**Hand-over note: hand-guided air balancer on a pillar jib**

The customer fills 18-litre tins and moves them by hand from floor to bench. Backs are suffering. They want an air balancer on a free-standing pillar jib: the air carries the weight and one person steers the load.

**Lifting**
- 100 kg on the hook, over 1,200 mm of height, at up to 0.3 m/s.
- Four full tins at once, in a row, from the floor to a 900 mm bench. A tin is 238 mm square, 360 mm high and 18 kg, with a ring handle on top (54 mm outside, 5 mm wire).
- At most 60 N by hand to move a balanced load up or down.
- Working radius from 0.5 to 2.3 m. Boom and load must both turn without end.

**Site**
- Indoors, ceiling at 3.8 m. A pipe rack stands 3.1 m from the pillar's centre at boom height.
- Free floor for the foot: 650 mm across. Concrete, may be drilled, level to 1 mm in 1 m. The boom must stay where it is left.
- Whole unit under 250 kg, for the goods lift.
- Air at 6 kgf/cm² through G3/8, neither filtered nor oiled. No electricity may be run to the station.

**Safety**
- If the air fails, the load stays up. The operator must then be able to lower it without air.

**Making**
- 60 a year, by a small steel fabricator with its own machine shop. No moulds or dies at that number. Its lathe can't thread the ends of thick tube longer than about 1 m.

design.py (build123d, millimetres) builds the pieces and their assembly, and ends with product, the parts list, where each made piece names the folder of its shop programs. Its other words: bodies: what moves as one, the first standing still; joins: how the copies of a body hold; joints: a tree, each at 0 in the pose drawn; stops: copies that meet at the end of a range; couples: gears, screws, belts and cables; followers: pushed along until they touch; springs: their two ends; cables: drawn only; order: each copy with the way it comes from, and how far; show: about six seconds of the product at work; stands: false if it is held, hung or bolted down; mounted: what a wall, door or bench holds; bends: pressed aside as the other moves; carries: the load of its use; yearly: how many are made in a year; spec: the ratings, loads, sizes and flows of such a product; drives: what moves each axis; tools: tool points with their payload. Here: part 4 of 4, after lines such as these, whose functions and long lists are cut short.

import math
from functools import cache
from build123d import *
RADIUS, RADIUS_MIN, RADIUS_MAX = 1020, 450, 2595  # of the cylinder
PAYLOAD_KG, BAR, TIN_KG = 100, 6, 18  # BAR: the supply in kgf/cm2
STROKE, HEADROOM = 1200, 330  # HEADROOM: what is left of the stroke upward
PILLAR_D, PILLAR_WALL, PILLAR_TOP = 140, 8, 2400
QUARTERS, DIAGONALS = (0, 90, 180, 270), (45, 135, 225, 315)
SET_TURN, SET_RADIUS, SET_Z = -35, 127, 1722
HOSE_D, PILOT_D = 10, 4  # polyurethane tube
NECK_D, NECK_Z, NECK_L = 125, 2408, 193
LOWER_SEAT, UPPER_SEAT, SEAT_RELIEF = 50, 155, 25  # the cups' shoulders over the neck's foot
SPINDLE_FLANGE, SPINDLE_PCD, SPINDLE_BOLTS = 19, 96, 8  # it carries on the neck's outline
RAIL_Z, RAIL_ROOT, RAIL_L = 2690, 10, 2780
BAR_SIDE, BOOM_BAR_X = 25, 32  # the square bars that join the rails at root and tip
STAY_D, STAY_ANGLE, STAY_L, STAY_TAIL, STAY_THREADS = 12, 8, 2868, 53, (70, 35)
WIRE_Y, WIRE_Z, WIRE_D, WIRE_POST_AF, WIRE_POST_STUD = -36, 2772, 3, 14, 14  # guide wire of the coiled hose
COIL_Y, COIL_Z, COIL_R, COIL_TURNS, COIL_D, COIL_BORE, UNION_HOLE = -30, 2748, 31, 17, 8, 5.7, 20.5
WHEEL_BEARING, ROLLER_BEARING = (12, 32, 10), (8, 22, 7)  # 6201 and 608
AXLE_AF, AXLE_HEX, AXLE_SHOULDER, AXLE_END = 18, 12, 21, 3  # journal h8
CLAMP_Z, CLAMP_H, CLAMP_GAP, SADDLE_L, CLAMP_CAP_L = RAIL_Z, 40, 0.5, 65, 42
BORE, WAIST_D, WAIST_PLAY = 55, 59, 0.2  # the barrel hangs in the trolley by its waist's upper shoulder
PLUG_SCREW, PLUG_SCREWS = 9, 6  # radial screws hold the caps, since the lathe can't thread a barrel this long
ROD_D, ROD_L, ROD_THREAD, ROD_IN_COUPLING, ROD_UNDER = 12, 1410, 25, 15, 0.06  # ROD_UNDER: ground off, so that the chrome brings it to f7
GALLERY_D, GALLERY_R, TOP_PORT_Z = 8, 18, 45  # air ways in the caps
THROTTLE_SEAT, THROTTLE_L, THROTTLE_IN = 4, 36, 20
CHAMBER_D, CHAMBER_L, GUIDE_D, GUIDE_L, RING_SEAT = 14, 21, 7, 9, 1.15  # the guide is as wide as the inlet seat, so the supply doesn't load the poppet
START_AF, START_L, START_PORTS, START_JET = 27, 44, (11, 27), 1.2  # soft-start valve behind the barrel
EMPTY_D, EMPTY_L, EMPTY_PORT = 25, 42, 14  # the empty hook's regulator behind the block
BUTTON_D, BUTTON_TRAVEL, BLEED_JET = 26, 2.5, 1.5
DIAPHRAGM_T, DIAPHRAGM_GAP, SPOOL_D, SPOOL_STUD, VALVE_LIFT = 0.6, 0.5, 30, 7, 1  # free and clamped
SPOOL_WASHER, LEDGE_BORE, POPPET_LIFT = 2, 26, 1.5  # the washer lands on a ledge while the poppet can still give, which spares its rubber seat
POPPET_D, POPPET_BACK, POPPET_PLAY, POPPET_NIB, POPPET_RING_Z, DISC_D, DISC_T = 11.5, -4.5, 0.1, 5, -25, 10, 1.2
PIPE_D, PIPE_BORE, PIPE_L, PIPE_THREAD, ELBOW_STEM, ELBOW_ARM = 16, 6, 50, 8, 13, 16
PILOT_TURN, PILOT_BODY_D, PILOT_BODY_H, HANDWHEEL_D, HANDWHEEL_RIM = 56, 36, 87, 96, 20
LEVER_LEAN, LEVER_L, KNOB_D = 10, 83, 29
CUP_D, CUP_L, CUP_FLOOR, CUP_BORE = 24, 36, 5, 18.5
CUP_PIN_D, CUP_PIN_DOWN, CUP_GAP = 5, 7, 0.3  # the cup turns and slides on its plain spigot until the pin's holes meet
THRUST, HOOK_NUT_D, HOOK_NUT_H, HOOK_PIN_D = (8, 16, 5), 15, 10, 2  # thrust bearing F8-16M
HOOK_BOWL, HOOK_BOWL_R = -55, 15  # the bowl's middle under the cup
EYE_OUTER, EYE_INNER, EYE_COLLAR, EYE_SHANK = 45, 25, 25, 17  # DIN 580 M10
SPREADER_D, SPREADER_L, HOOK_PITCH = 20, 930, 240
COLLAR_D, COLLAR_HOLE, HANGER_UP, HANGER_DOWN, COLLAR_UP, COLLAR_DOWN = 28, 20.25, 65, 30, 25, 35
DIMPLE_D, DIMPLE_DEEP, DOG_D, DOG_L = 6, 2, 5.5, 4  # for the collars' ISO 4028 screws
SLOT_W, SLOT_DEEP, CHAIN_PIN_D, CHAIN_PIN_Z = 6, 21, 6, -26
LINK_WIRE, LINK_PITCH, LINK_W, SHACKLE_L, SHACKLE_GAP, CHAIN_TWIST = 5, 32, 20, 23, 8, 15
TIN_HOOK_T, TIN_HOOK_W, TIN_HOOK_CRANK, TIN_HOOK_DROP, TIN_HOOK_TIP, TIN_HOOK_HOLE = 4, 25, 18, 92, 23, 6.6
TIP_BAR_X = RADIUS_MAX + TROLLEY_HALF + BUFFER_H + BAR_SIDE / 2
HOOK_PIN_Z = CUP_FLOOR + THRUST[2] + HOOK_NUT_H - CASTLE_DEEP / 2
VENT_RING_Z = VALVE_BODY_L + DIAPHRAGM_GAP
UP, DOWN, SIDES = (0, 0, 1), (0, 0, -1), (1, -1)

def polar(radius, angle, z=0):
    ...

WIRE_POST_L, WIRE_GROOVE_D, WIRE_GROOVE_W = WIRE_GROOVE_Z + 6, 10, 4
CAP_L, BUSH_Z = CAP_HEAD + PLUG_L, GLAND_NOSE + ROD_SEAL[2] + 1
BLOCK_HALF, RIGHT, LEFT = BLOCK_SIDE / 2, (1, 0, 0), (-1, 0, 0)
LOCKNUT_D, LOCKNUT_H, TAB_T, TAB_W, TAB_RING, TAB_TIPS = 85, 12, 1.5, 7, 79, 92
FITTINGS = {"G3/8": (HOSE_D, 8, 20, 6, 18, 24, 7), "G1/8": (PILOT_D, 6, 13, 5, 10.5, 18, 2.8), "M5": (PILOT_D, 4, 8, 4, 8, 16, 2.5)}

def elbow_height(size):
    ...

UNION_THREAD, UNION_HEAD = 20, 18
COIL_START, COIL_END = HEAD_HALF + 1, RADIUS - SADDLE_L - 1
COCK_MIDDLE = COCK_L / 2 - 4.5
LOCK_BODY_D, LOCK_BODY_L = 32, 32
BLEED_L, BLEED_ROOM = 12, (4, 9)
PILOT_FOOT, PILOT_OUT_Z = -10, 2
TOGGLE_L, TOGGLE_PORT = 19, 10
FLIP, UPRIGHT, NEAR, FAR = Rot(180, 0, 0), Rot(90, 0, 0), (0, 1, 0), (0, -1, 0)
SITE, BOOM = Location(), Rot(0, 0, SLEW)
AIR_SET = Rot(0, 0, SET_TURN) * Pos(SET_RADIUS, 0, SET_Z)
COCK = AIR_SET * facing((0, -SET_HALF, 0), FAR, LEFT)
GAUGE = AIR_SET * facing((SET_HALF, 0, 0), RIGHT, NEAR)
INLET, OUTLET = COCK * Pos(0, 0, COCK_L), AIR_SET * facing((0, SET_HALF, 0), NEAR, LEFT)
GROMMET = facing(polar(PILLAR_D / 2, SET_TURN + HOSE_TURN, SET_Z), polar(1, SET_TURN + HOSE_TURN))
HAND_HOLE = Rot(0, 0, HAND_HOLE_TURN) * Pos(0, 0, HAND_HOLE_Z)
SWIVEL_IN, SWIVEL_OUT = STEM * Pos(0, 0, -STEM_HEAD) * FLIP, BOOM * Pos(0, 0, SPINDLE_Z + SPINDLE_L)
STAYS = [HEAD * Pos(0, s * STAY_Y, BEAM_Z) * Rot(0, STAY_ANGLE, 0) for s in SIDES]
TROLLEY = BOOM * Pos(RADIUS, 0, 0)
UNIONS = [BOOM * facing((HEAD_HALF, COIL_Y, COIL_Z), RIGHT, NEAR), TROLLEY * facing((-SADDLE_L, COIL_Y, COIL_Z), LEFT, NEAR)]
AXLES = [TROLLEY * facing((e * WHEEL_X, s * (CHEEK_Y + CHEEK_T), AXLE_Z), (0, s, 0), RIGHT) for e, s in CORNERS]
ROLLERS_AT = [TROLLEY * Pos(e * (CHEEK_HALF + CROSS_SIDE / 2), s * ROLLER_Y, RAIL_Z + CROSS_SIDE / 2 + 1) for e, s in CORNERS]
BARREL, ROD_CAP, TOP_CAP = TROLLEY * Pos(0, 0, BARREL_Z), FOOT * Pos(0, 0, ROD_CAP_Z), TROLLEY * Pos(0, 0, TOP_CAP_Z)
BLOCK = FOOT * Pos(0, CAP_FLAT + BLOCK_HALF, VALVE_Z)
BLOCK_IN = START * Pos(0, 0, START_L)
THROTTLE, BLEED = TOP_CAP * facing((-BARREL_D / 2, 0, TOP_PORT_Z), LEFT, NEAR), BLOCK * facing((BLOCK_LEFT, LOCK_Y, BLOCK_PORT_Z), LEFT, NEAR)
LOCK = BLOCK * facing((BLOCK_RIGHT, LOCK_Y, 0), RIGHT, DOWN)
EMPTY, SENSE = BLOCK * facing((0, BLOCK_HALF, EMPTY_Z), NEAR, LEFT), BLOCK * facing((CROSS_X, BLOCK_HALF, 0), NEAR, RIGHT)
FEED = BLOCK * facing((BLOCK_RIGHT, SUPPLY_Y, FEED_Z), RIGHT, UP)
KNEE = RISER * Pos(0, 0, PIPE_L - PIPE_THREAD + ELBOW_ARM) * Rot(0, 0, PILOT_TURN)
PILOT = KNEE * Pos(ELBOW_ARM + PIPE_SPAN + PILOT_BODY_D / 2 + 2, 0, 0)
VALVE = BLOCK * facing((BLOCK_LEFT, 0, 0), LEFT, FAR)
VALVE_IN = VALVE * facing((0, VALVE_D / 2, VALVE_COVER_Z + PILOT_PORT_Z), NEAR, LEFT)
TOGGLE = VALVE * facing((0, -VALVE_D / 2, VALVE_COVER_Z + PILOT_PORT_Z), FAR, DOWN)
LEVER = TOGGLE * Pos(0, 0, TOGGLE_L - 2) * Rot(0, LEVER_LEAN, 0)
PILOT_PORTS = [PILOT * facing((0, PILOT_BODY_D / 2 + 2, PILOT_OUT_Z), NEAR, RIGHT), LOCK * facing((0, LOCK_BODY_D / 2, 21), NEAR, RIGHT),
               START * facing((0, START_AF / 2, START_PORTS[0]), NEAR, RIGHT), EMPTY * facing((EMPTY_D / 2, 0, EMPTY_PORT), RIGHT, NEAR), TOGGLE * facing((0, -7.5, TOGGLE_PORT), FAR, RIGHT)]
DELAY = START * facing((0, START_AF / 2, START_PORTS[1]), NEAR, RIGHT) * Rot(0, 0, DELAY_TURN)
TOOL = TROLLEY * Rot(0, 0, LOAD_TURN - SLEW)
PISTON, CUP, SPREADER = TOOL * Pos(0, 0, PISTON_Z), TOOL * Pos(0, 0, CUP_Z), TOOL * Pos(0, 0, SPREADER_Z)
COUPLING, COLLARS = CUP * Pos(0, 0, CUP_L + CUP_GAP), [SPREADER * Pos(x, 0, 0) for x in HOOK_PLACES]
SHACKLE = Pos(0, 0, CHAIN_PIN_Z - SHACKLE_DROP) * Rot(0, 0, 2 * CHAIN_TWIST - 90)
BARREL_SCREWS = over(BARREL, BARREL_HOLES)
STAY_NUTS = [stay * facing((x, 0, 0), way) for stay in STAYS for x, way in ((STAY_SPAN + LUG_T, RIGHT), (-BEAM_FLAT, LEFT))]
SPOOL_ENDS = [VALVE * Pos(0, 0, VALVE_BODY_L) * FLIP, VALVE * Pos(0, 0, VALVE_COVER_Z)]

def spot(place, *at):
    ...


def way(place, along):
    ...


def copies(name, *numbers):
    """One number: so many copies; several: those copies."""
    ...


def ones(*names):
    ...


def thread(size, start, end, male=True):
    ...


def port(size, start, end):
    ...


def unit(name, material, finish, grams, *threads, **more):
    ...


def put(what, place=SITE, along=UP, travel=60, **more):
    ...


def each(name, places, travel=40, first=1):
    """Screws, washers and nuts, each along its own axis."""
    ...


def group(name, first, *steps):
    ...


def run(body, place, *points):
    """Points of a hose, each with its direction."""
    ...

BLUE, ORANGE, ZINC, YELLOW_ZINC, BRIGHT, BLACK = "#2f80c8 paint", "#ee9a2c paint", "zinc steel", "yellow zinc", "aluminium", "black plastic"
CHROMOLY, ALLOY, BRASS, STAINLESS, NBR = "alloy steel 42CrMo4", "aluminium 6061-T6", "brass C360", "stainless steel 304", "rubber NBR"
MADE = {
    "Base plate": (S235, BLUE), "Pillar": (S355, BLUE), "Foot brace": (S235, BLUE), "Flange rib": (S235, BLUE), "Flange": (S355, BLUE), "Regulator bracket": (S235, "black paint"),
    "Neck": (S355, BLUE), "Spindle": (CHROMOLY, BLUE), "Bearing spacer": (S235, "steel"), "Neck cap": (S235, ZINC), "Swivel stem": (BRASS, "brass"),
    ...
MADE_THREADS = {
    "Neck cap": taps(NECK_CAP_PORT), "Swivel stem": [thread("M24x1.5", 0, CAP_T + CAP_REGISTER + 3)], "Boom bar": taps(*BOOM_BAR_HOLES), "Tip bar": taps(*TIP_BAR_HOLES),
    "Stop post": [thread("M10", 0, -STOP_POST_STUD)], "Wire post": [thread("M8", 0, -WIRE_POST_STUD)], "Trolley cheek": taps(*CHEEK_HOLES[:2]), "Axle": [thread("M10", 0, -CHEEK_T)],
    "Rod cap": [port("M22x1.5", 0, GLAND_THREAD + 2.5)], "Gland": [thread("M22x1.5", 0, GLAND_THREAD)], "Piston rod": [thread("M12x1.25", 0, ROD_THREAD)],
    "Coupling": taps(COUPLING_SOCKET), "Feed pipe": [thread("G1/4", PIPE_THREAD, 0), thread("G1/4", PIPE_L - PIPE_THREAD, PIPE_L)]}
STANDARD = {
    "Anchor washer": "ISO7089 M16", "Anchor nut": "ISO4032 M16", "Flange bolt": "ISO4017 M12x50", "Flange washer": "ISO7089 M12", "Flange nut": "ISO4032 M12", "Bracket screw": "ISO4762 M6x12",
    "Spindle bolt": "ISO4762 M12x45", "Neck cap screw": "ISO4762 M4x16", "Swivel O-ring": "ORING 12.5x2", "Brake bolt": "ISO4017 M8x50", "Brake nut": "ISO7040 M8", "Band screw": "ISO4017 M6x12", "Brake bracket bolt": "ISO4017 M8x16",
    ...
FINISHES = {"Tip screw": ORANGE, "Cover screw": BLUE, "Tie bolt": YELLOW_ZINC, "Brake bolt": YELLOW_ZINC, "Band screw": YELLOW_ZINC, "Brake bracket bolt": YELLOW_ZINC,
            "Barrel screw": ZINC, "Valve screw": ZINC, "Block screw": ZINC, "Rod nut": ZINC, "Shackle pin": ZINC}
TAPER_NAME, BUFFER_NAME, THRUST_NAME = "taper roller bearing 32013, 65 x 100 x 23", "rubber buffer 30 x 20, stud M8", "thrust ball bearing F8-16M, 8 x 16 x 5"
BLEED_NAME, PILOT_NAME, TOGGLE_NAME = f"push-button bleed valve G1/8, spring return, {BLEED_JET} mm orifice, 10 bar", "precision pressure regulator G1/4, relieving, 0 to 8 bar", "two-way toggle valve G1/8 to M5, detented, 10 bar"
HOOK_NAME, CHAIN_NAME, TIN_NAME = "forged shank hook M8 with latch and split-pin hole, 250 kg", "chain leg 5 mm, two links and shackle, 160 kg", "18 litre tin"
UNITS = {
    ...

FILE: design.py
    "Tab washer": unit("tab washer DIN5406 MB13", "steel", "steel", 30), "Locknut": unit("locknut DIN981 KM13, M65x2", "steel", "steel", 200, port("M65x2", 0, LOCKNUT_H)),
    "Brake lining": unit("woven brake lining strip 20 x 2.5", "phenolic laminate", "#3a3028 plastic", 25),
    "Tie washer": unit("large washer ISO7093 M10", "steel", YELLOW_ZINC, 12), "Diaphragm washer": unit("fender washer 8.4 x 30 x 2", STAINLESS, "stainless steel", 10),
    "Buffer stud": unit(BUFFER_NAME, "steel", ZINC, 19, thread("M8", 0, -20)), "Buffer": unit(BUFFER_NAME, "rubber NR", "black rubber", 15),
    "Bulkhead union": unit("push-in bulkhead union, 10 to 8 mm tube, M20x1.5, 10 bar", "brass", "nickel", 55, thread("M20x1.5", 0, -UNION_THREAD)),
    "Union nut": unit("lock nut M20x1.5", "brass", "nickel", 5, port("M20x1.5", 0, 3)),
    "Recoil hose": unit(f"polyurethane recoil hose {COIL_D} x {COIL_BORE}, 10 bar", "TPU", "#3a70c0 plastic", 100, flexible=True),  # drawn without its bore
    "Axle circlip": unit("external circlip DIN471 12 x 1", "spring steel", "blackened steel", 0.5, flexible=True),
    "Wheel circlip": unit("internal circlip DIN472 32 x 1.2", "spring steel", "blackened steel", 2.2, flexible=True),
    "Roller shim": unit("shim ring DIN988 8 x 14 x 1", "steel", "steel", 0.8),
    "Rod bush": unit("sintered bronze bush 12 x 16 x 20", "sintered bronze", "bronze", 12),
    "Rod seal": unit("low-friction pneumatic rod seal 12 x 20 x 5, thin-lipped nbr u-cup, greased, 12 bar", NBR, "black rubber", 1), "Wiper": unit("rod wiper 12 x 18 x 4, nbr", NBR, "black rubber", 0.6),
    "Piston seal": unit("low-friction pneumatic piston seal 45 x 55 x 7, thin-lipped nbr u-cup, greased, 12 bar", NBR, "black rubber", 4),
    "Wear ring": unit("split guide ring 52 x 55 x 9.7, PTFE", "PTFE", "#6b4a2e plastic", 8, flexible=True),
    "Top silencer": unit("silencer G1/4", "PA6", BLACK, 20, thread("G1/4", 0, -8)), "Vent silencer": unit("sintered bronze silencer G1/8", "sintered bronze", "bronze", 8, thread("G1/8", 0, -6)),
    "Throttle needle": unit("screw-in exhaust throttle needle M8", "brass", "brass", 10, thread("M8", THROTTLE_L, THROTTLE_IN - 8)),
    "Throttle knob": unit("knurled knob 26 mm, M8", "PA6", BLACK, 8, port("M8", 0, 10)),
    "Lock valve": unit("pilot-operated check valve cartridge G3/8, soft seat, adjustable pilot pressure, 10 bar", "brass", "brass", 170, thread("G3/8", 0, -8), port("M5", (0, LOCK_BODY_D / 2, 21), (0, LOCK_BODY_D / 2 - 8, 21))),
    "Start valve": unit(f"soft-start valve G3/8, external pilot 1 bar, {START_JET} mm bypass, inlet tap M5, 10 bar", "aluminium", BRIGHT, 85, thread("G3/8", 0, -8), port("G3/8", START_L, START_L - 10),
                        *(port("M5", (0, START_AF / 2, z), (0, START_AF / 2 - 6, z)) for z in START_PORTS)),
    "Delay valve": unit("one-way flow control elbow M5 for 4 mm tube, meter-out, low-flow needle with locknut, 10 bar", "brass", "nickel", 7, thread("M5", 0, -4)),
    "Empty regulator": unit("miniature precision pressure regulator G1/8, relieving, 0 to 1 bar, inlet 10 bar", "aluminium", BRIGHT, 40, thread("G1/8", 0, -6), port("M5", (EMPTY_D / 2, 0, EMPTY_PORT), (EMPTY_D / 2 - 6, 0, EMPTY_PORT))),
    "Bleed valve": unit(BLEED_NAME, "brass", "nickel", 16, thread("G1/8", 0, -6)), "Bleed button": unit(BLEED_NAME, "PA6", BLACK, 6),
    "Street elbow": unit("street elbow G1/4", "steel", "nickel", 45, thread("G1/4", 0, -PIPE_THREAD), port("G1/4", (ELBOW_ARM, 0, ELBOW_STEM), (ELBOW_ARM - PIPE_THREAD - 2, 0, ELBOW_STEM))),
    "Pipe elbow": unit("pipe elbow G1/4", "steel", "nickel", 45, port("G1/4", -ELBOW_ARM, PIPE_THREAD + 1 - ELBOW_ARM), port("G1/4", (ELBOW_ARM, 0, 0), (ELBOW_ARM - PIPE_THREAD - 1, 0, 0))),
    "Pilot regulator": unit(PILOT_NAME, "aluminium", BRIGHT, 200, port("G1/4", (-PILOT_BODY_D / 2 - 2, 0, 0), (PIPE_THREAD + 1 - PILOT_BODY_D / 2, 0, 0)),
                            port("M5", (0, PILOT_BODY_D / 2 + 2, PILOT_OUT_Z), (0, PILOT_BODY_D / 2 - 6, PILOT_OUT_Z))),
    "Handwheel": unit(PILOT_NAME, "bakelite", "#2a2018 plastic", 120),
    "Toggle valve": unit(TOGGLE_NAME, "brass", "nickel", 30, thread("G1/8", 0, -6), port("M5", (0, -7.5, TOGGLE_PORT), (0, -2.5, TOGGLE_PORT))),
    "Toggle lever": unit(TOGGLE_NAME, "steel", "steel", 9), "Lever knob": unit(TOGGLE_NAME, "bakelite", BLACK, 18),
    "Thrust washer": unit(THRUST_NAME, "bearing steel 100Cr6", "steel", 1.5), "Thrust race": unit(THRUST_NAME, "bearing steel 100Cr6", "steel", 2.4),
    "Hook": unit(HOOK_NAME, CHROMOLY, ZINC, 190, thread("M8", HOOK_PIN_Z + 3, CUP_FLOOR + THRUST[2] - 1)), "Hook latch": unit(HOOK_NAME, "stainless spring steel 301", "stainless steel", 2, flexible=True),
    **{name: unit(f"slotted spring pin ISO 8752 {d} x {length}, heavy duty", "spring steel", "oiled spring steel", grams)
       for name, d, length, grams in (("Hook pin", HOOK_PIN_D, 16, 0.24), ("Cup pin", CUP_PIN_D, CUP_D, 2.2), ("Hanger pin", CHAIN_PIN_D, COLLAR_D, 3.8), ("Chain pin", CHAIN_PIN_D, COLLAR_D, 3.8))},
    "Coupling screw": unit("set screw with brass tip M4 x 8, socket 2", "steel", ZINC, 0.5, thread("M4", 0.9, 8)),
    "Collar screw": unit("dog-point set screw ISO 4028 M8 x 20", "steel", ZINC, 6, thread("M8", DOG_L, 20)),
    "Eye bolt": unit("eye bolt DIN580 M10, 230 kg", "steel", ZINC, 93, thread("M10", 0, -EYE_SHANK)),
    "Upper link": unit(CHAIN_NAME, "steel", ZINC, 14), "Lower link": unit(CHAIN_NAME, "steel", ZINC, 14),
    "Shackle": unit(CHAIN_NAME, "steel", ZINC, 16, port("M6", (-SHACKLE_GAP / 2, 0, 0), (-SHACKLE_GAP / 2 - LINK_WIRE, 0, 0))),
    "Tin handle": unit(TIN_NAME, "steel", "#d9a520 plastic", 20, prop=True), "Tin": unit(TIN_NAME, "steel", "#2a5fa8 paint", 1000 * TIN_KG, prop=True)}

BODIES = {
    "frame": ones("Base plate"),
    "boom": [*ones("Spindle", "Bearing spacer", "Bearing shim", "Tab washer", "Locknut", "Brake band", "Brake lining", "Brake bolt", "Brake nut", "Brake bracket", "Head floor", "Top tie", "Front cover", "Back cover",
                   "Logo plate", "Rating plate", "Boom bar", "Stay beam", "Tip bar", "Stop post", "Bulkhead union", "Union nut"), "Hose fitting-2",
             *(c for name in ("Bearing cone", "Band screw", "Brake bracket bolt", "Side plate", "Tie bar", "Top tie washer", "Rail", "Rail washer", "Rail bolt", "Stay lug", "Lug plate", "Stay", "Stay nut", "Stay tip nut", "Stay locknut", "Tip screw",
                              "Buffer stud", "Buffer", "Wire post") for c in copies(name, 2)),
             *copies("Spindle bolt", SPINDLE_BOLTS), *copies("Plate bolt", 6), *copies("Tie washer", 4), *copies("Tie bolt", 6), *copies("Cover screw", 8), *copies("Stay washer", 4)],
    "trolley": [*ones("Recoil hose", "Saddle", "Clamp cap", "Hose bracket", "Barrel", "Rod cap", "Top cap", "Rod bush", "Rod seal", "Gland", "Wiper", "Top silencer", "Throttle needle", "Throttle nut", "Throttle knob",
                      "Valve block", "Chamber O-ring", "Plug ball", "Lock valve", "Lock O-ring", "Bleed valve", "Start valve", "Delay valve", "Sensing fitting", "Empty regulator",
                      "Street elbow", "Pipe elbow", "Pilot regulator", "Valve body", "Vent ring", "Bias spring", "Valve cover", "Vent silencer", "Pilot elbow", "Toggle valve"),
                "Bulkhead union-2", "Union nut-2", "Hose fitting-3", *copies("Pilot fitting", len(PILOT_PORTS)), *copies("Barrel screw", 2 * PLUG_SCREWS), *copies("Saddle bolt", 8),
                *(c for name in ("Trolley cheek", "Cross bar", "Hose bracket screw", "Cap O-ring", "Bumper", "Block screw", "Port O-ring", "Feed pipe", "Diaphragm")
                  for c in copies(name, 2)),
                *(c for name in ("Clamp screw", "Cross bar screw", "Axle", "Wheel inner ring", "Axle circlip", "Roller shim", "Roller inner ring", "Roller screw", "Valve screw") for c in copies(name, 4))],
    "rod": ones("Piston", "Piston seal", "Wear ring", "Piston sleeve", "Screw O-ring", "Piston washer", "Piston screw", "Piston rod", "Rod nut", "Coupling", "Coupling screw", "Swivel cup", "Cup pin", "Thrust washer"),
    "spreader": [*ones("Thrust race", "Hook", "Hook latch", "Hook nut", "Hook pin", "Eye bolt", "Hanger", "Spreader bar", "Hanger pin"),
                 *(c for name in ("Collar", "Collar screw", "Chain pin", "Upper link", "Lower link", "Shackle", "Shackle pin", "Tin hook", "Tin handle", "Tin") for c in copies(name, 4))],
    **{f"wheel {k}": [f"Wheel-{k}", f"Wheel outer ring-{k}", f"Wheel circlip-{k}"] for k in (1, 2, 3, 4)},
    **{f"roller {k}": [f"Roller outer ring-{k}"] for k in (1, 2, 3, 4)},
    "diaphragm": ["Diaphragm piston-1", *copies("Diaphragm washer", 2), *copies("Diaphragm nut", 2)], "poppet": ones("Poppet", "Poppet disc", "Poppet O-ring"),
    "handwheel": ones("Handwheel"), "toggle": ones("Toggle lever", "Lever knob"), "button": ones("Bleed button"), "cock": ones("Cock handle")}

# Screws and studs without a locking nut or pin are set with medium threadlocker; pipe threads are clocked, and set with anaerobic sealant.
JOINS = [
    # MAG fillet welds, leg 3 on the rails and 6 elsewhere; the beads aren't drawn
    ["Pillar-1", "Base plate-1", "weld"], ["Flange-1", "Pillar-1", "weld"], ["Flange-2", "Neck-1", "weld"],
    *([brace, to, "weld"] for brace in copies("Foot brace", 4) for to in ones("Base plate", "Pillar")), *([rib, to, "weld"] for rib in copies("Flange rib", 4) for to in ones("Flange", "Pillar")),
    *([f"{a}-{k}", f"{b}-{k}", "weld"] for k in (1, 2) for a, b in (("Stay lug", "Rail"), ("Lug plate", "Rail"), ("Lug plate", "Stay lug"))),
    *([cup, "Neck-1", "press"] for cup in copies("Bearing cup", 2)), ["Bearing cone-1", "Spindle-1", "press"], ["Plug ball-1", "Valve block-1", "press"],
    *([f"Wheel outer ring-{k}", f"Wheel-{k}", "press"] for k in (1, 2, 3, 4)),
    # sold oversize, and drawn as they sit
    ["Shaft seal-1", "Neck-1", "press"], ["Rod bush-1", "Rod cap-1", "press"], ["Wiper-1", "Gland-1", "press"], ["Hook pin-1", "Hook-1", "press"], ["Cup pin-1", "Coupling-1", "press"], ["Cup pin-1", "Swivel cup-1", "press"],
    ["Hanger pin-1", "Spreader bar-1", "press"], ["Hanger pin-1", "Hanger-1", "press"], *([f"Chain pin-{k}", f"Collar-{k}", "press"] for k in (1, 2, 3, 4)),
    ["Piston seal-1", "Piston-1", "press"],  # stretched into its groove
    ["Grommet-1", "Pillar-1", "snap"], ["Hand hole plug-1", "Pillar-1", "snap"], ["Saddle-1", "Barrel-1", "clamp"], ["Clamp cap-1", "Barrel-1", "clamp"],
    ["Brake lining-1", "Brake band-1", "glue"], ["Logo plate-1", "Side plate-1", "glue"], ["Rating plate-1", "Side plate-1", "glue"], ["Bumper-1", "Rod cap-1", "glue"], ["Bumper-2", "Top cap-1", "glue"],
    ["Poppet disc-1", "Poppet-1", "glue"],
    ["Gauge dial-1", "Gauge-1", "glue"], ["Gauge pointer-1", "Gauge-1", "press"],  # the gauge comes whole, and its pointer turns
    # the spreader rocks in the hook, and chains and tins swing; here they move as one body
    ["Eye bolt-1", "Hook-1", "linked"],
    *(join for k in (1, 2, 3, 4) for join in ([f"Upper link-{k}", f"Chain pin-{k}", "linked"], [f"Lower link-{k}", f"Upper link-{k}", "linked"], [f"Shackle-{k}", f"Lower link-{k}", "linked"],
                                              [f"Tin hook-{k}", f"Shackle pin-{k}", "linked"], [f"Tin handle-{k}", f"Tin hook-{k}", "rests"]))]

TRAVEL, LIFT = [RADIUS_MIN - RADIUS, RADIUS_MAX - RADIUS], [HEADROOM - STROKE, HEADROOM]
JOINTS = [
    {"name": "slew", "type": "hinge", "on": "frame", "moves": "boom", "at": [0, 0, NECK_Z + UPPER_SEAT], "axis": UP, "holds_by": ["Brake lining-1", "Neck-1"]},
    {"name": "travel", "type": "slide", "on": "boom", "moves": "trolley", "at": spot(TROLLEY, 0, 0, RAIL_Z), "axis": way(BOOM, RIGHT), "range": TRAVEL},
    {"name": "lift", "type": "slide", "on": "trolley", "moves": "rod", "at": spot(ROD_CAP), "axis": UP, "range": LIFT, "holds_by": "load"},  # the load floats on the air under the piston, and the rod is also free to turn
    {"name": "load turn", "type": "hinge", "on": "rod", "moves": "spreader", "at": spot(CUP, 0, 0, CUP_FLOOR), "axis": UP},
    *({"name": f"wheel {k}", "type": "hinge", "on": "trolley", "moves": f"wheel {k}", "at": spot(at, 0, 0, AXLE_SHOULDER + WHEEL_BEARING[2] / 2), "axis": way(BOOM, NEAR)} for k, at in enumerate(AXLES, 1)),
    *({"name": f"roller {k}", "type": "hinge", "on": "trolley", "moves": f"roller {k}", "at": spot(at), "axis": UP} for k, at in enumerate(ROLLERS_AT, 1)),
    {"name": "balance", "type": "slide", "on": "trolley", "moves": "diaphragm", "at": spot(VALVE, 0, 0, VENT_RING_Z), "axis": way(VALVE, DOWN), "range": [-VALVE_LIFT, VALVE_LIFT], "holds_by": "load"},
    {"name": "inlet", "type": "slide", "on": "trolley", "moves": "poppet", "at": spot(VALVE), "axis": way(VALVE, DOWN), "range": [0, POPPET_LIFT]},
    {"name": "load setting", "type": "hinge", "on": "trolley", "moves": "handwheel", "at": spot(PILOT), "axis": UP, "holds_by": ["Handwheel-1", "Pilot regulator-1"]},  # a screw of a few turns inside the regulator
    {"name": "set down", "type": "hinge", "on": "trolley", "moves": "toggle", "at": spot(LEVER), "axis": way(LEVER, NEAR), "range": [-2 * LEVER_LEAN, 0], "holds_by": ["Toggle lever-1", "Toggle valve-1"]},
    {"name": "lower", "type": "slide", "on": "trolley", "moves": "button", "at": spot(BLEED, 0, 0, BLEED_L), "axis": way(BLEED, DOWN), "range": [0, BUTTON_TRAVEL], "holds_by": "hand"},
    {"name": "shut off", "type": "hinge", "on": "frame", "moves": "cock", "at": spot(COCK, 0, 0, COCK_MIDDLE), "axis": way(COCK, RIGHT), "range": [0, 90], "holds_by": ["Cock handle-1", "Cock-1"]}]

# Supply: shop air at 6 kgf/cm2, G3/8; no electricity. Cock > filter-regulator > tube in the pillar > swivel > spindle > recoil hose > tube down the barrel > soft-start valve > valve block.
# In the block: supply > balance valve > lock valve > under the piston, with no throttle on the way; the lowering button vents the cylinder's side of the lock.
# Pilot tubes: handwheel's regulator > jet > pilot room; empty hook's regulator > toggle > pilot room; soft-start valve's inlet > delay valve > lock valve; balance valve's output > soft-start valve.
# 22.6 cm2 lift 124, 102 and 56 kg at 6, 5 and 3 kgf/cm2, less the regulator's 0.5 bar: the ratings of 100, 80 and 45 kg, 6.3 kg of rod and spreader, and 3 kg of drag in the greased seals.
# On a lower supply the lock valve is set lower to suit. A loaded stroke takes 15 litres of free air.
REACH, SMALL_REACH, ELBOW_REACH = FITTINGS["G3/8"][5], FITTINGS["M5"][5], FITTINGS["G1/8"][5]
HOSE = {"d": HOSE_D, "finish": "#3a70c0 plastic"}


def pilot_tube(start, end, *between):
    """From one straight fitting to another, by points in the valve block's frame."""
    return {"d": PILOT_D, "finish": BLACK, "through": [*run("trolley", start, ((0, 0, SMALL_REACH - 5), UP), ((0, 0, SMALL_REACH + 4), UP)), *run("trolley", BLOCK, *between),
                                                       *run("trolley", end, ((0, 0, SMALL_REACH + 4), DOWN), ((0, 0, SMALL_REACH - 5), DOWN))]}


CABLES = [
    {**HOSE, "through": [*run("frame", OUTLET, ((REACH - 8, 0, elbow_height("G3/8")), RIGHT)), *run("frame", GROMMET, ((0, 0, 6), DOWN), ((0, 0, -PILLAR_WALL - 10), DOWN)),
                         *run("frame", SITE, ((0, 0, SET_Z + 70), UP)), *run("frame", SWIVEL_IN, ((0, 0, REACH + 30), DOWN), ((0, 0, REACH - 8), DOWN))]},
    {**HOSE, "through": [*run("boom", SWIVEL_OUT, ((0, 0, REACH - 8), UP), ((0, 0, REACH + 40), UP)), *run("boom", BOOM, ((55, -10, COIL_Z), (1, -0.35, 0))),
                         *run("boom", UNIONS[0], ((0, 0, -UNION_THREAD - 5), UP), ((0, 0, 8 - UNION_THREAD), UP))]},
    {**HOSE, "through": [*run("trolley", UNIONS[1], ((0, 0, 8 - UNION_THREAD), DOWN), ((0, 0, -UNION_THREAD - 2), DOWN)),
                         *run("trolley", TROLLEY, ((0, -38, COIL_Z), RIGHT), ((25, -38, COIL_Z), RIGHT), ((65, -38, CLAMP_Z + 15), DOWN), ((65, -38, CLAMP_Z - 30), DOWN)),
                         *run("trolley", BLOCK_IN, ((0, 0, 480), DOWN), ((0, 0, REACH - 8), DOWN))]},
    {"d": PILOT_D, "finish": BLACK, "through": [*run("trolley", PILOT_PORTS[0], ((0, 0, SMALL_REACH - 5), UP), ((0, 0, SMALL_REACH + 5), UP)), *run("trolley", BLOCK, ((-10, 55, 75), (-1, -0.4, -0.9))),
                                                *run("trolley", VALVE_IN, ((ELBOW_REACH + 8, 0, elbow_height("G1/8")), LEFT), ((ELBOW_REACH - 5, 0, elbow_height("G1/8")), LEFT))]},
    {"d": PILOT_D, "finish": BLACK, "through": [*run("trolley", DELAY, ((SMALL_REACH - 5, 0, elbow_height("M5")), RIGHT), ((SMALL_REACH + 4, 0, elbow_height("M5")), RIGHT)),
                                                *run("trolley", BLOCK, ((30, 40, 58), (0.25, 0.5, -1)), ((42, 50, 22), (0.5, -0.1, -1))),
                                                *run("trolley", PILOT_PORTS[1], ((0, 0, SMALL_REACH + 4), DOWN), ((0, 0, SMALL_REACH - 5), DOWN))]},
    pilot_tube(SENSE, PILOT_PORTS[2], ((21, 62, 20), UP), ((12, 60, 60), (-0.4, -0.2, 1))),
    pilot_tube(PILOT_PORTS[3], PILOT_PORTS[4], ((-56, 44, 4), (-0.25, 0.15, -1))),
    {"d": WIRE_D, "finish": "steel", "through": run("boom", BOOM, ((BOOM_BAR_X + WIRE_GROOVE_D / 2, WIRE_Y, WIRE_Z), RIGHT), ((TIP_BAR_X - WIRE_GROOVE_D / 2, WIRE_Y, WIRE_Z), RIGHT))}]

ORDER = [
    # the pillar
    {"put": ones("Base plate")}, put("Pillar-1"), *(put(f"Foot brace-{k}", SITE, polar(1, a, 1)) for k, a in enumerate(QUARTERS, 1)),
    put("Flange-1"), *(put(f"Flange rib-{k}", SITE, polar(1, a, -1)) for k, a in enumerate(QUARTERS, 1)),
    put(copies("Anchor", 4)), put(copies("Anchor washer", 4)), put(copies("Anchor nut", 4)),
    put("Grommet-1", GROMMET), put("Regulator bracket-1", AIR_SET, RIGHT), put(copies("Bracket screw", 2), AIR_SET, RIGHT, 30),
    group("air set", ones("Filter regulator", "Filter knob", "Filter bowl", "Filter element"), put(ones("Cock", "Cock handle"), COCK), put("Hose elbow-1", INLET), put("Hose elbow-2", OUTLET)),
    put("@air set", SITE, DOWN, 120), put("Panel nut-1", travel=90), put(ones("Gauge", "Gauge dial", "Gauge pointer"), GAUGE),
    # the slew bearing
    group("spindle", "Head floor-1", put("Spindle-1", SITE, DOWN), put(copies("Spindle bolt", SPINDLE_BOLTS))),
    group("swivel", "Neck cap-1", put("Swivel stem-1", SITE, DOWN, 70), put("Swivel O-ring-1"), put("Swivel O-ring-2"), put("Hose fitting-1", SWIVEL_IN)),
    group("band", "Brake band-1", put("Brake lining-1")),
    group("neck", "Neck-1", put("Flange-2", SITE, DOWN), put(ones("Bearing cup", "Bearing cone")), put("Shaft seal-1"), put("@band"), put("@spindle", travel=220),
          put("Bearing spacer-1", SITE, DOWN, 200), put("Bearing shim-1", SITE, DOWN, 90), put(["Bearing cup-2", "Bearing cone-2"], SITE, DOWN, 90), put("Tab washer-1", SITE, DOWN), put("Locknut-1", SITE, DOWN),
          put("@swivel", SITE, DOWN, 70), put(copies("Neck cap screw", 4), SITE, DOWN), put("Brake bracket-1", BOOM, LEFT), put(copies("Brake bracket bolt", 2), SITE, DOWN, 20), put(copies("Band screw", 2), BOOM, LEFT),
          put("Brake bolt-1", BOOM, NEAR, 70), put("Brake nut-1", BOOM, FAR), put("Hose fitting-2")),
    put("@neck", travel=80), put("Hand hole plug-1", HAND_HOLE, RIGHT),
    *({"put": [f"{name}-{k + more}"], "path": [[0, 0, rise], polar(300, a)]} for k, a in enumerate(DIAGONALS, 1)
      for name, more, rise in (("Flange washer", 4, -5), ("Flange bolt", 0, -65), ("Flange washer", 0, 30), ("Flange nut", 0, 30))),
    # the head
    group("far plate", "Side plate-2", put(copies("Tie bar", 2), BOOM, NEAR), put("Top tie-1", BOOM, NEAR), put([*copies("Tie washer", 2, 4), "Top tie washer-2"], BOOM, FAR), put(copies("Tie bolt", 2, 4, 6), BOOM, FAR)),
    put("@far plate", BOOM, FAR, 150), put(copies("Plate bolt", 2, 4, 6), BOOM, FAR), put("Stay beam-1", BOOM, NEAR), put("Side plate-1", BOOM, NEAR), put(copies("Plate bolt", 1, 3, 5), BOOM, NEAR),
    put([*copies("Tie washer", 1, 3), "Top tie washer-1"], BOOM, NEAR), put(copies("Tie bolt", 1, 3, 5), BOOM, NEAR), put("Boom bar-1", BOOM, NEAR, 200), put("Wire post-1", travel=30), put("Stop post-1", BOOM, RIGHT),
    group("front cover", "Front cover-1", put("Bulkhead union-1", BOOM, RIGHT), put("Union nut-1", BOOM, LEFT, 30)),

    put("@front cover", BOOM, RIGHT, 200), put(copies("Cover screw", 2), BOOM, RIGHT), put(copies("Cover screw", 3, 4)),
    put("Back cover-1", BOOM, LEFT, 160), put(copies("Cover screw", 5, 6), BOOM, LEFT), put(copies("Cover screw", 7, 8)), put(ones("Logo plate", "Rating plate"), BOOM, NEAR), put(ones("Buffer stud", "Buffer"), BOOM, RIGHT),
    # the boom
    *(step for k, side in ((1, NEAR), (2, FAR)) for step in (
        group(f"rail {k}", f"Rail-{k}", put(f"Stay lug-{k}"), put(f"Lug plate-{k}", BOOM, side)),
        put(f"@rail {k}", BOOM, side), put(f"Rail washer-{k}", BOOM, side), put(f"Rail bolt-{k}", BOOM, side), put(f"Stay-{k}", STAYS[0], RIGHT, STAY_L))),
    *each("Stay washer", STAY_NUTS), *each("Stay tip nut", STAY_NUTS[::2]), *each("Stay nut", STAY_NUTS[1::2]), *each("Stay locknut", STAY_NUTS[1::2]),
    # the cylinder
    group("piston", "Piston-1", put("Piston seal-1", SITE, DOWN, 90), put("Wear ring-1"), put("Screw O-ring-1"), put("Piston sleeve-1", SITE, DOWN)),
    group("rod cap", "Rod cap-1", put("Rod bush-1", SITE, DOWN), put("Rod seal-1", SITE, DOWN), put("Gland-1", SITE, DOWN), put("Wiper-1", SITE, DOWN), put("Cap O-ring-1"), put("Bumper-1"),
          put("Piston rod-1", SITE, DOWN, ROD_L), put("@piston", travel=100), put("Piston washer-1"), put("Piston screw-1")),  # the rod goes in plain end first, so its thread never meets the seal
    group("top cap", "Top cap-1", put("Cap O-ring-2", SITE, DOWN), put("Bumper-2", SITE, DOWN), put("Top silencer-1", BOOM, NEAR), *(put(name, THROTTLE) for name in ones("Throttle needle", "Throttle nut", "Throttle knob"))),
    group("diaphragms", "Vent ring-1", put("Diaphragm piston-1", VALVE), *each("Diaphragm", SPOOL_ENDS), *each("Diaphragm washer", SPOOL_ENDS), *each("Diaphragm nut", SPOOL_ENDS), put("Vent silencer-1")),
    group("lock", "Lock valve-1", put("Lock O-ring-1", LOCK, DOWN)),
    group("poppet", "Poppet-1", put("Poppet disc-1", VALVE), put("Bias spring-1", VALVE, DOWN), put("Poppet O-ring-1", VALVE, DOWN)),
    group("valves", "Valve block-1", put("Plug ball-1"), put("Start valve-1"), put("Delay valve-1", DELAY), put("Hose fitting-3"), put("@lock", LOCK), put("Sensing fitting-1", SENSE), put("Empty regulator-1", EMPTY),
          put("Street elbow-1", FEED), put("Feed pipe-1"), put("Pipe elbow-1"), put("Feed pipe-2", KNEE, RIGHT), put(ones("Pilot regulator", "Handwheel"), KNEE, RIGHT), put(ones("Bleed valve", "Bleed button"), BLEED),
          put("Port O-ring-1", BLOCK, FAR), put(["Port O-ring-2", "Chamber O-ring-1"], VALVE), put("@poppet", VALVE), put("Valve body-1", VALVE), put("@diaphragms", VALVE),
          put("Valve cover-1", VALVE), put(copies("Valve screw", 4), VALVE, UP, 80), put("Pilot elbow-1", travel=20), put(ones("Toggle valve", "Toggle lever", "Lever knob"), TOGGLE), *each("Pilot fitting", PILOT_PORTS, 20)),
    group("cylinder", "Barrel-1", put("@rod cap", SITE, DOWN, STROKE), *each("Barrel screw", BARREL_SCREWS[:PLUG_SCREWS]),
          put("@top cap"), *each("Barrel screw", BARREL_SCREWS[PLUG_SCREWS:], first=PLUG_SCREWS + 1), put("@valves", BLOCK, NEAR), put(copies("Block screw", 2), BLOCK, NEAR, 80)),
    # the trolley
    *(group(f"wheel {k}", f"Wheel-{k}", put([f"Wheel inner ring-{k}", f"Wheel outer ring-{k}"], at), put(f"Wheel circlip-{k}", at)) for k, at in enumerate(AXLES, 1)),
    group("trolley", "Saddle-1", put("Hose bracket-1"), put(copies("Hose bracket screw", 2)), put("Bulkhead union-2", BOOM, LEFT), put("Union nut-2", BOOM, RIGHT, 30),
          put("@cylinder", BOOM, RIGHT, 100), put("Clamp cap-1", BOOM, RIGHT), put(copies("Clamp screw", 4), BOOM, RIGHT, 70),
          put("Trolley cheek-1", BOOM, NEAR), put(copies("Saddle bolt", 4), BOOM, NEAR), put("Trolley cheek-2", BOOM, FAR), put(copies("Saddle bolt", 5, 6, 7, 8), BOOM, FAR),
          put("Cross bar-1", BOOM, RIGHT), put(copies("Cross bar screw", 1, 3), BOOM, RIGHT), put("Cross bar-2", BOOM, LEFT), put(copies("Cross bar screw", 2, 4), BOOM, LEFT),
          *each("Axle", AXLES), *(put(f"@wheel {k}", at) for k, at in enumerate(AXLES, 1)), *each("Axle circlip", AXLES),
          put(copies("Roller shim", 4)), *(put([f"Roller inner ring-{k}", f"Roller outer ring-{k}"]) for k in (1, 2, 3, 4)), put(copies("Roller screw", 4))),
    put("@trolley", BOOM, RIGHT, RAIL_L - RADIUS + 200),
    group("tip", "Tip bar-1", put(["Buffer stud-2", "Buffer-2"], BOOM, LEFT), put("Wire post-2")), put("@tip", BOOM, RIGHT, 80), put("Tip screw-1", BOOM, NEAR), put("Tip screw-2", BOOM, FAR),
    {"put": ones("Recoil hose"), "in_place": "threaded"},
    # hook and spreader
    put("Rod nut-1", SITE, DOWN), put("Coupling-1", SITE, DOWN), put("Coupling screw-1", CUP, RIGHT),
    group("hook", "Swivel cup-1", put(ones("Thrust washer", "Thrust race")), put(ones("Hook", "Hook latch"), SITE, DOWN), put("Hook nut-1"), put("Hook pin-1", CUP, NEAR)), put("@hook", SITE, DOWN), put("Cup pin-1", CUP, NEAR),
    put("Eye bolt-1", CUP, (-0.4, 0, 1), 40, turn={"at": spot(CUP, 0, 0, HOOK_BOWL), "axis": way(CUP, NEAR), "angle": 85}),
    put("Hanger-1", SITE, DOWN), put("Spreader bar-1", TOOL, RIGHT, SPREADER_L), put("Hanger pin-1", TOOL, NEAR),
    *(put(f"Collar-{k}", TOOL, side, SPREADER_L / 2) for k, side in ((2, LEFT), (1, LEFT), (3, RIGHT), (4, RIGHT))), put(copies("Collar screw", 4)),
    *(step for k, at in enumerate(COLLARS, 1) for step in (
        put([f"Upper link-{k}", f"Lower link-{k}", f"Shackle-{k}"], SITE, DOWN), put(f"Chain pin-{k}", TOOL, RIGHT, 40), put(f"Tin hook-{k}", SITE, DOWN), put(f"Shackle pin-{k}", at * SHACKLE, RIGHT))),
    *({"put": [f"Tin handle-{k}", f"Tin-{k}"], "path": [[0, 0, TIN_HOOK_TIP], way(TOOL * SHACKLE, (300, 0, 0))]} for k in (1, 2, 3, 4))]

PISTON_AREA, REGULATOR_DROP = math.pi / 4 * (BORE**2 - ROD_D**2), 0.05  # mm2 and MPa
LIFT_FORCE = round((0.0981 * BAR - REGULATOR_DROP) * PISTON_AREA)
product = {
    "name": "Air balancer, 100 kg, on a pillar jib",
    "yearly": 60,
    "pieces": {**{name: {"folder": name.lower().replace(" ", "_"), "material": material, "finish": finish, **({"threads": MADE_THREADS[name]} if name in MADE_THREADS else {})} for name, (material, finish) in MADE.items()},
               **{name: {"bought": size, **({"finish": FINISHES[name]} if name in FINISHES else {})} for name, size in STANDARD.items()}, **UNITS},
    "bodies": BODIES,
    "joins": JOINS,
    "joints": JOINTS,
    "stops": [{"joint": "travel", "at": TRAVEL[0], "between": ["Cross bar-2", "Buffer-1"]}, {"joint": "travel", "at": TRAVEL[1], "between": ["Cross bar-1", "Buffer-2"]},
              {"joint": "lift", "at": LIFT[0], "between": ["Piston sleeve-1", "Bumper-1"]}, {"joint": "lift", "at": LIFT[1], "between": ["Piston-1", "Bumper-2"]},
              {"joint": "balance", "at": -VALVE_LIFT, "between": ["Diaphragm piston-1", "Valve cover-1"]}, {"joint": "balance", "at": VALVE_LIFT, "between": ["Diaphragm washer-1", "Valve body-1"]},
              {"joint": "inlet", "at": POPPET_LIFT, "between": ["Poppet-1", "Valve block-1"]}, {"joint": "lower", "at": BUTTON_TRAVEL, "between": ["Bleed button-1", "Bleed valve-1"]}],
    "couples": [{"follows": f"wheel {k}", "drive": "travel", "between": [f"Wheel-{k}", f"Rail-{(k + 1) // 2}"], "friction": True} for k in (1, 2, 3, 4)],
    "springs": [{"copy": "Recoil hose-1", "from": ["boom", spot(BOOM, COIL_START, COIL_Y, COIL_Z)], "to": ["trolley", spot(BOOM, COIL_END, COIL_Y, COIL_Z)]},
                {"copy": "Bias spring-1", "from": ["trolley", spot(VALVE, 0, 0, -CHAMBER_L)], "to": ["poppet", spot(VALVE, 0, 0, POPPET_BACK)]}],
    "followers": [{"joint": "inlet", "between": ["Poppet disc-1", "Diaphragm piston-1"], "toward": -1}],
    "bends": [[diaphragm, other] for k, diaphragm in enumerate(copies("Diaphragm", 2), 1) for other in ("Diaphragm piston-1", f"Diaphragm washer-{k}")],
    "cables": CABLES,
    "drives": [{"joint": "lift", "by": ["Barrel-1", "Piston-1"], "rated": LIFT_FORCE, "peak": LIFT_FORCE, "speed": 300, "brake": True}],  # a hand starts the move, and the brake is the lock valve
    "tools": [{"on": "Hook-1", "at": spot(CUP, 0, 0, HOOK_BOWL - HOOK_BOWL_R), "payload_kg": PAYLOAD_KG}],
    "order": ORDER,
    "show": [{"move": {"lift": 300}, "seconds": 1}, {"move": {"slew": 60, "travel": 1200, "load turn": 90}, "seconds": 2}, {"move": {"lift": -700}, "seconds": 1.5},
             {"move": {"slew": 0, "travel": 0, "load turn": 0, "lift": 0}, "seconds": 2}],
    "carries": [{"on": copies("Tin hook", 4), "newtons": round(9.81 * PAYLOAD_KG)}],
    "stands": False,
    "mounted": ["Base plate-1", *copies("Anchor", 4)],
    "spec": {"grams": 185000,
             "work": [{"drive": "lift", "by": "fluid", "out": "lift", "travel": STROKE, "newtons": round(9.81 * (PAYLOAD_KG - 4 * TIN_KG)), "rated": LIFT_FORCE}],  # the rest of the payload, over the four full tins
             "flows": [{"of": "air", "bar": BAR, "in": spot(INLET, REACH - 3, 0, elbow_height("G3/8")), "out": spot(OUTLET, REACH - 3, 0, elbow_height("G3/8")), "open": {"shut off": 0}, "shut": {"shut off": 90}, "bore": 6},
                       {"of": "air", "bar": BAR, "in": spot(BLOCK_IN, 0, 0, REACH - 3), "out": spot(ROD_CAP, 0, GALLERY_R, CAP_L - 3), "open": {"balance": VALVE_LIFT}, "shut": {"balance": 0}, "bore": 1}],
             "loads": [{"in": "Barrel-1", "bar": BAR}]}}
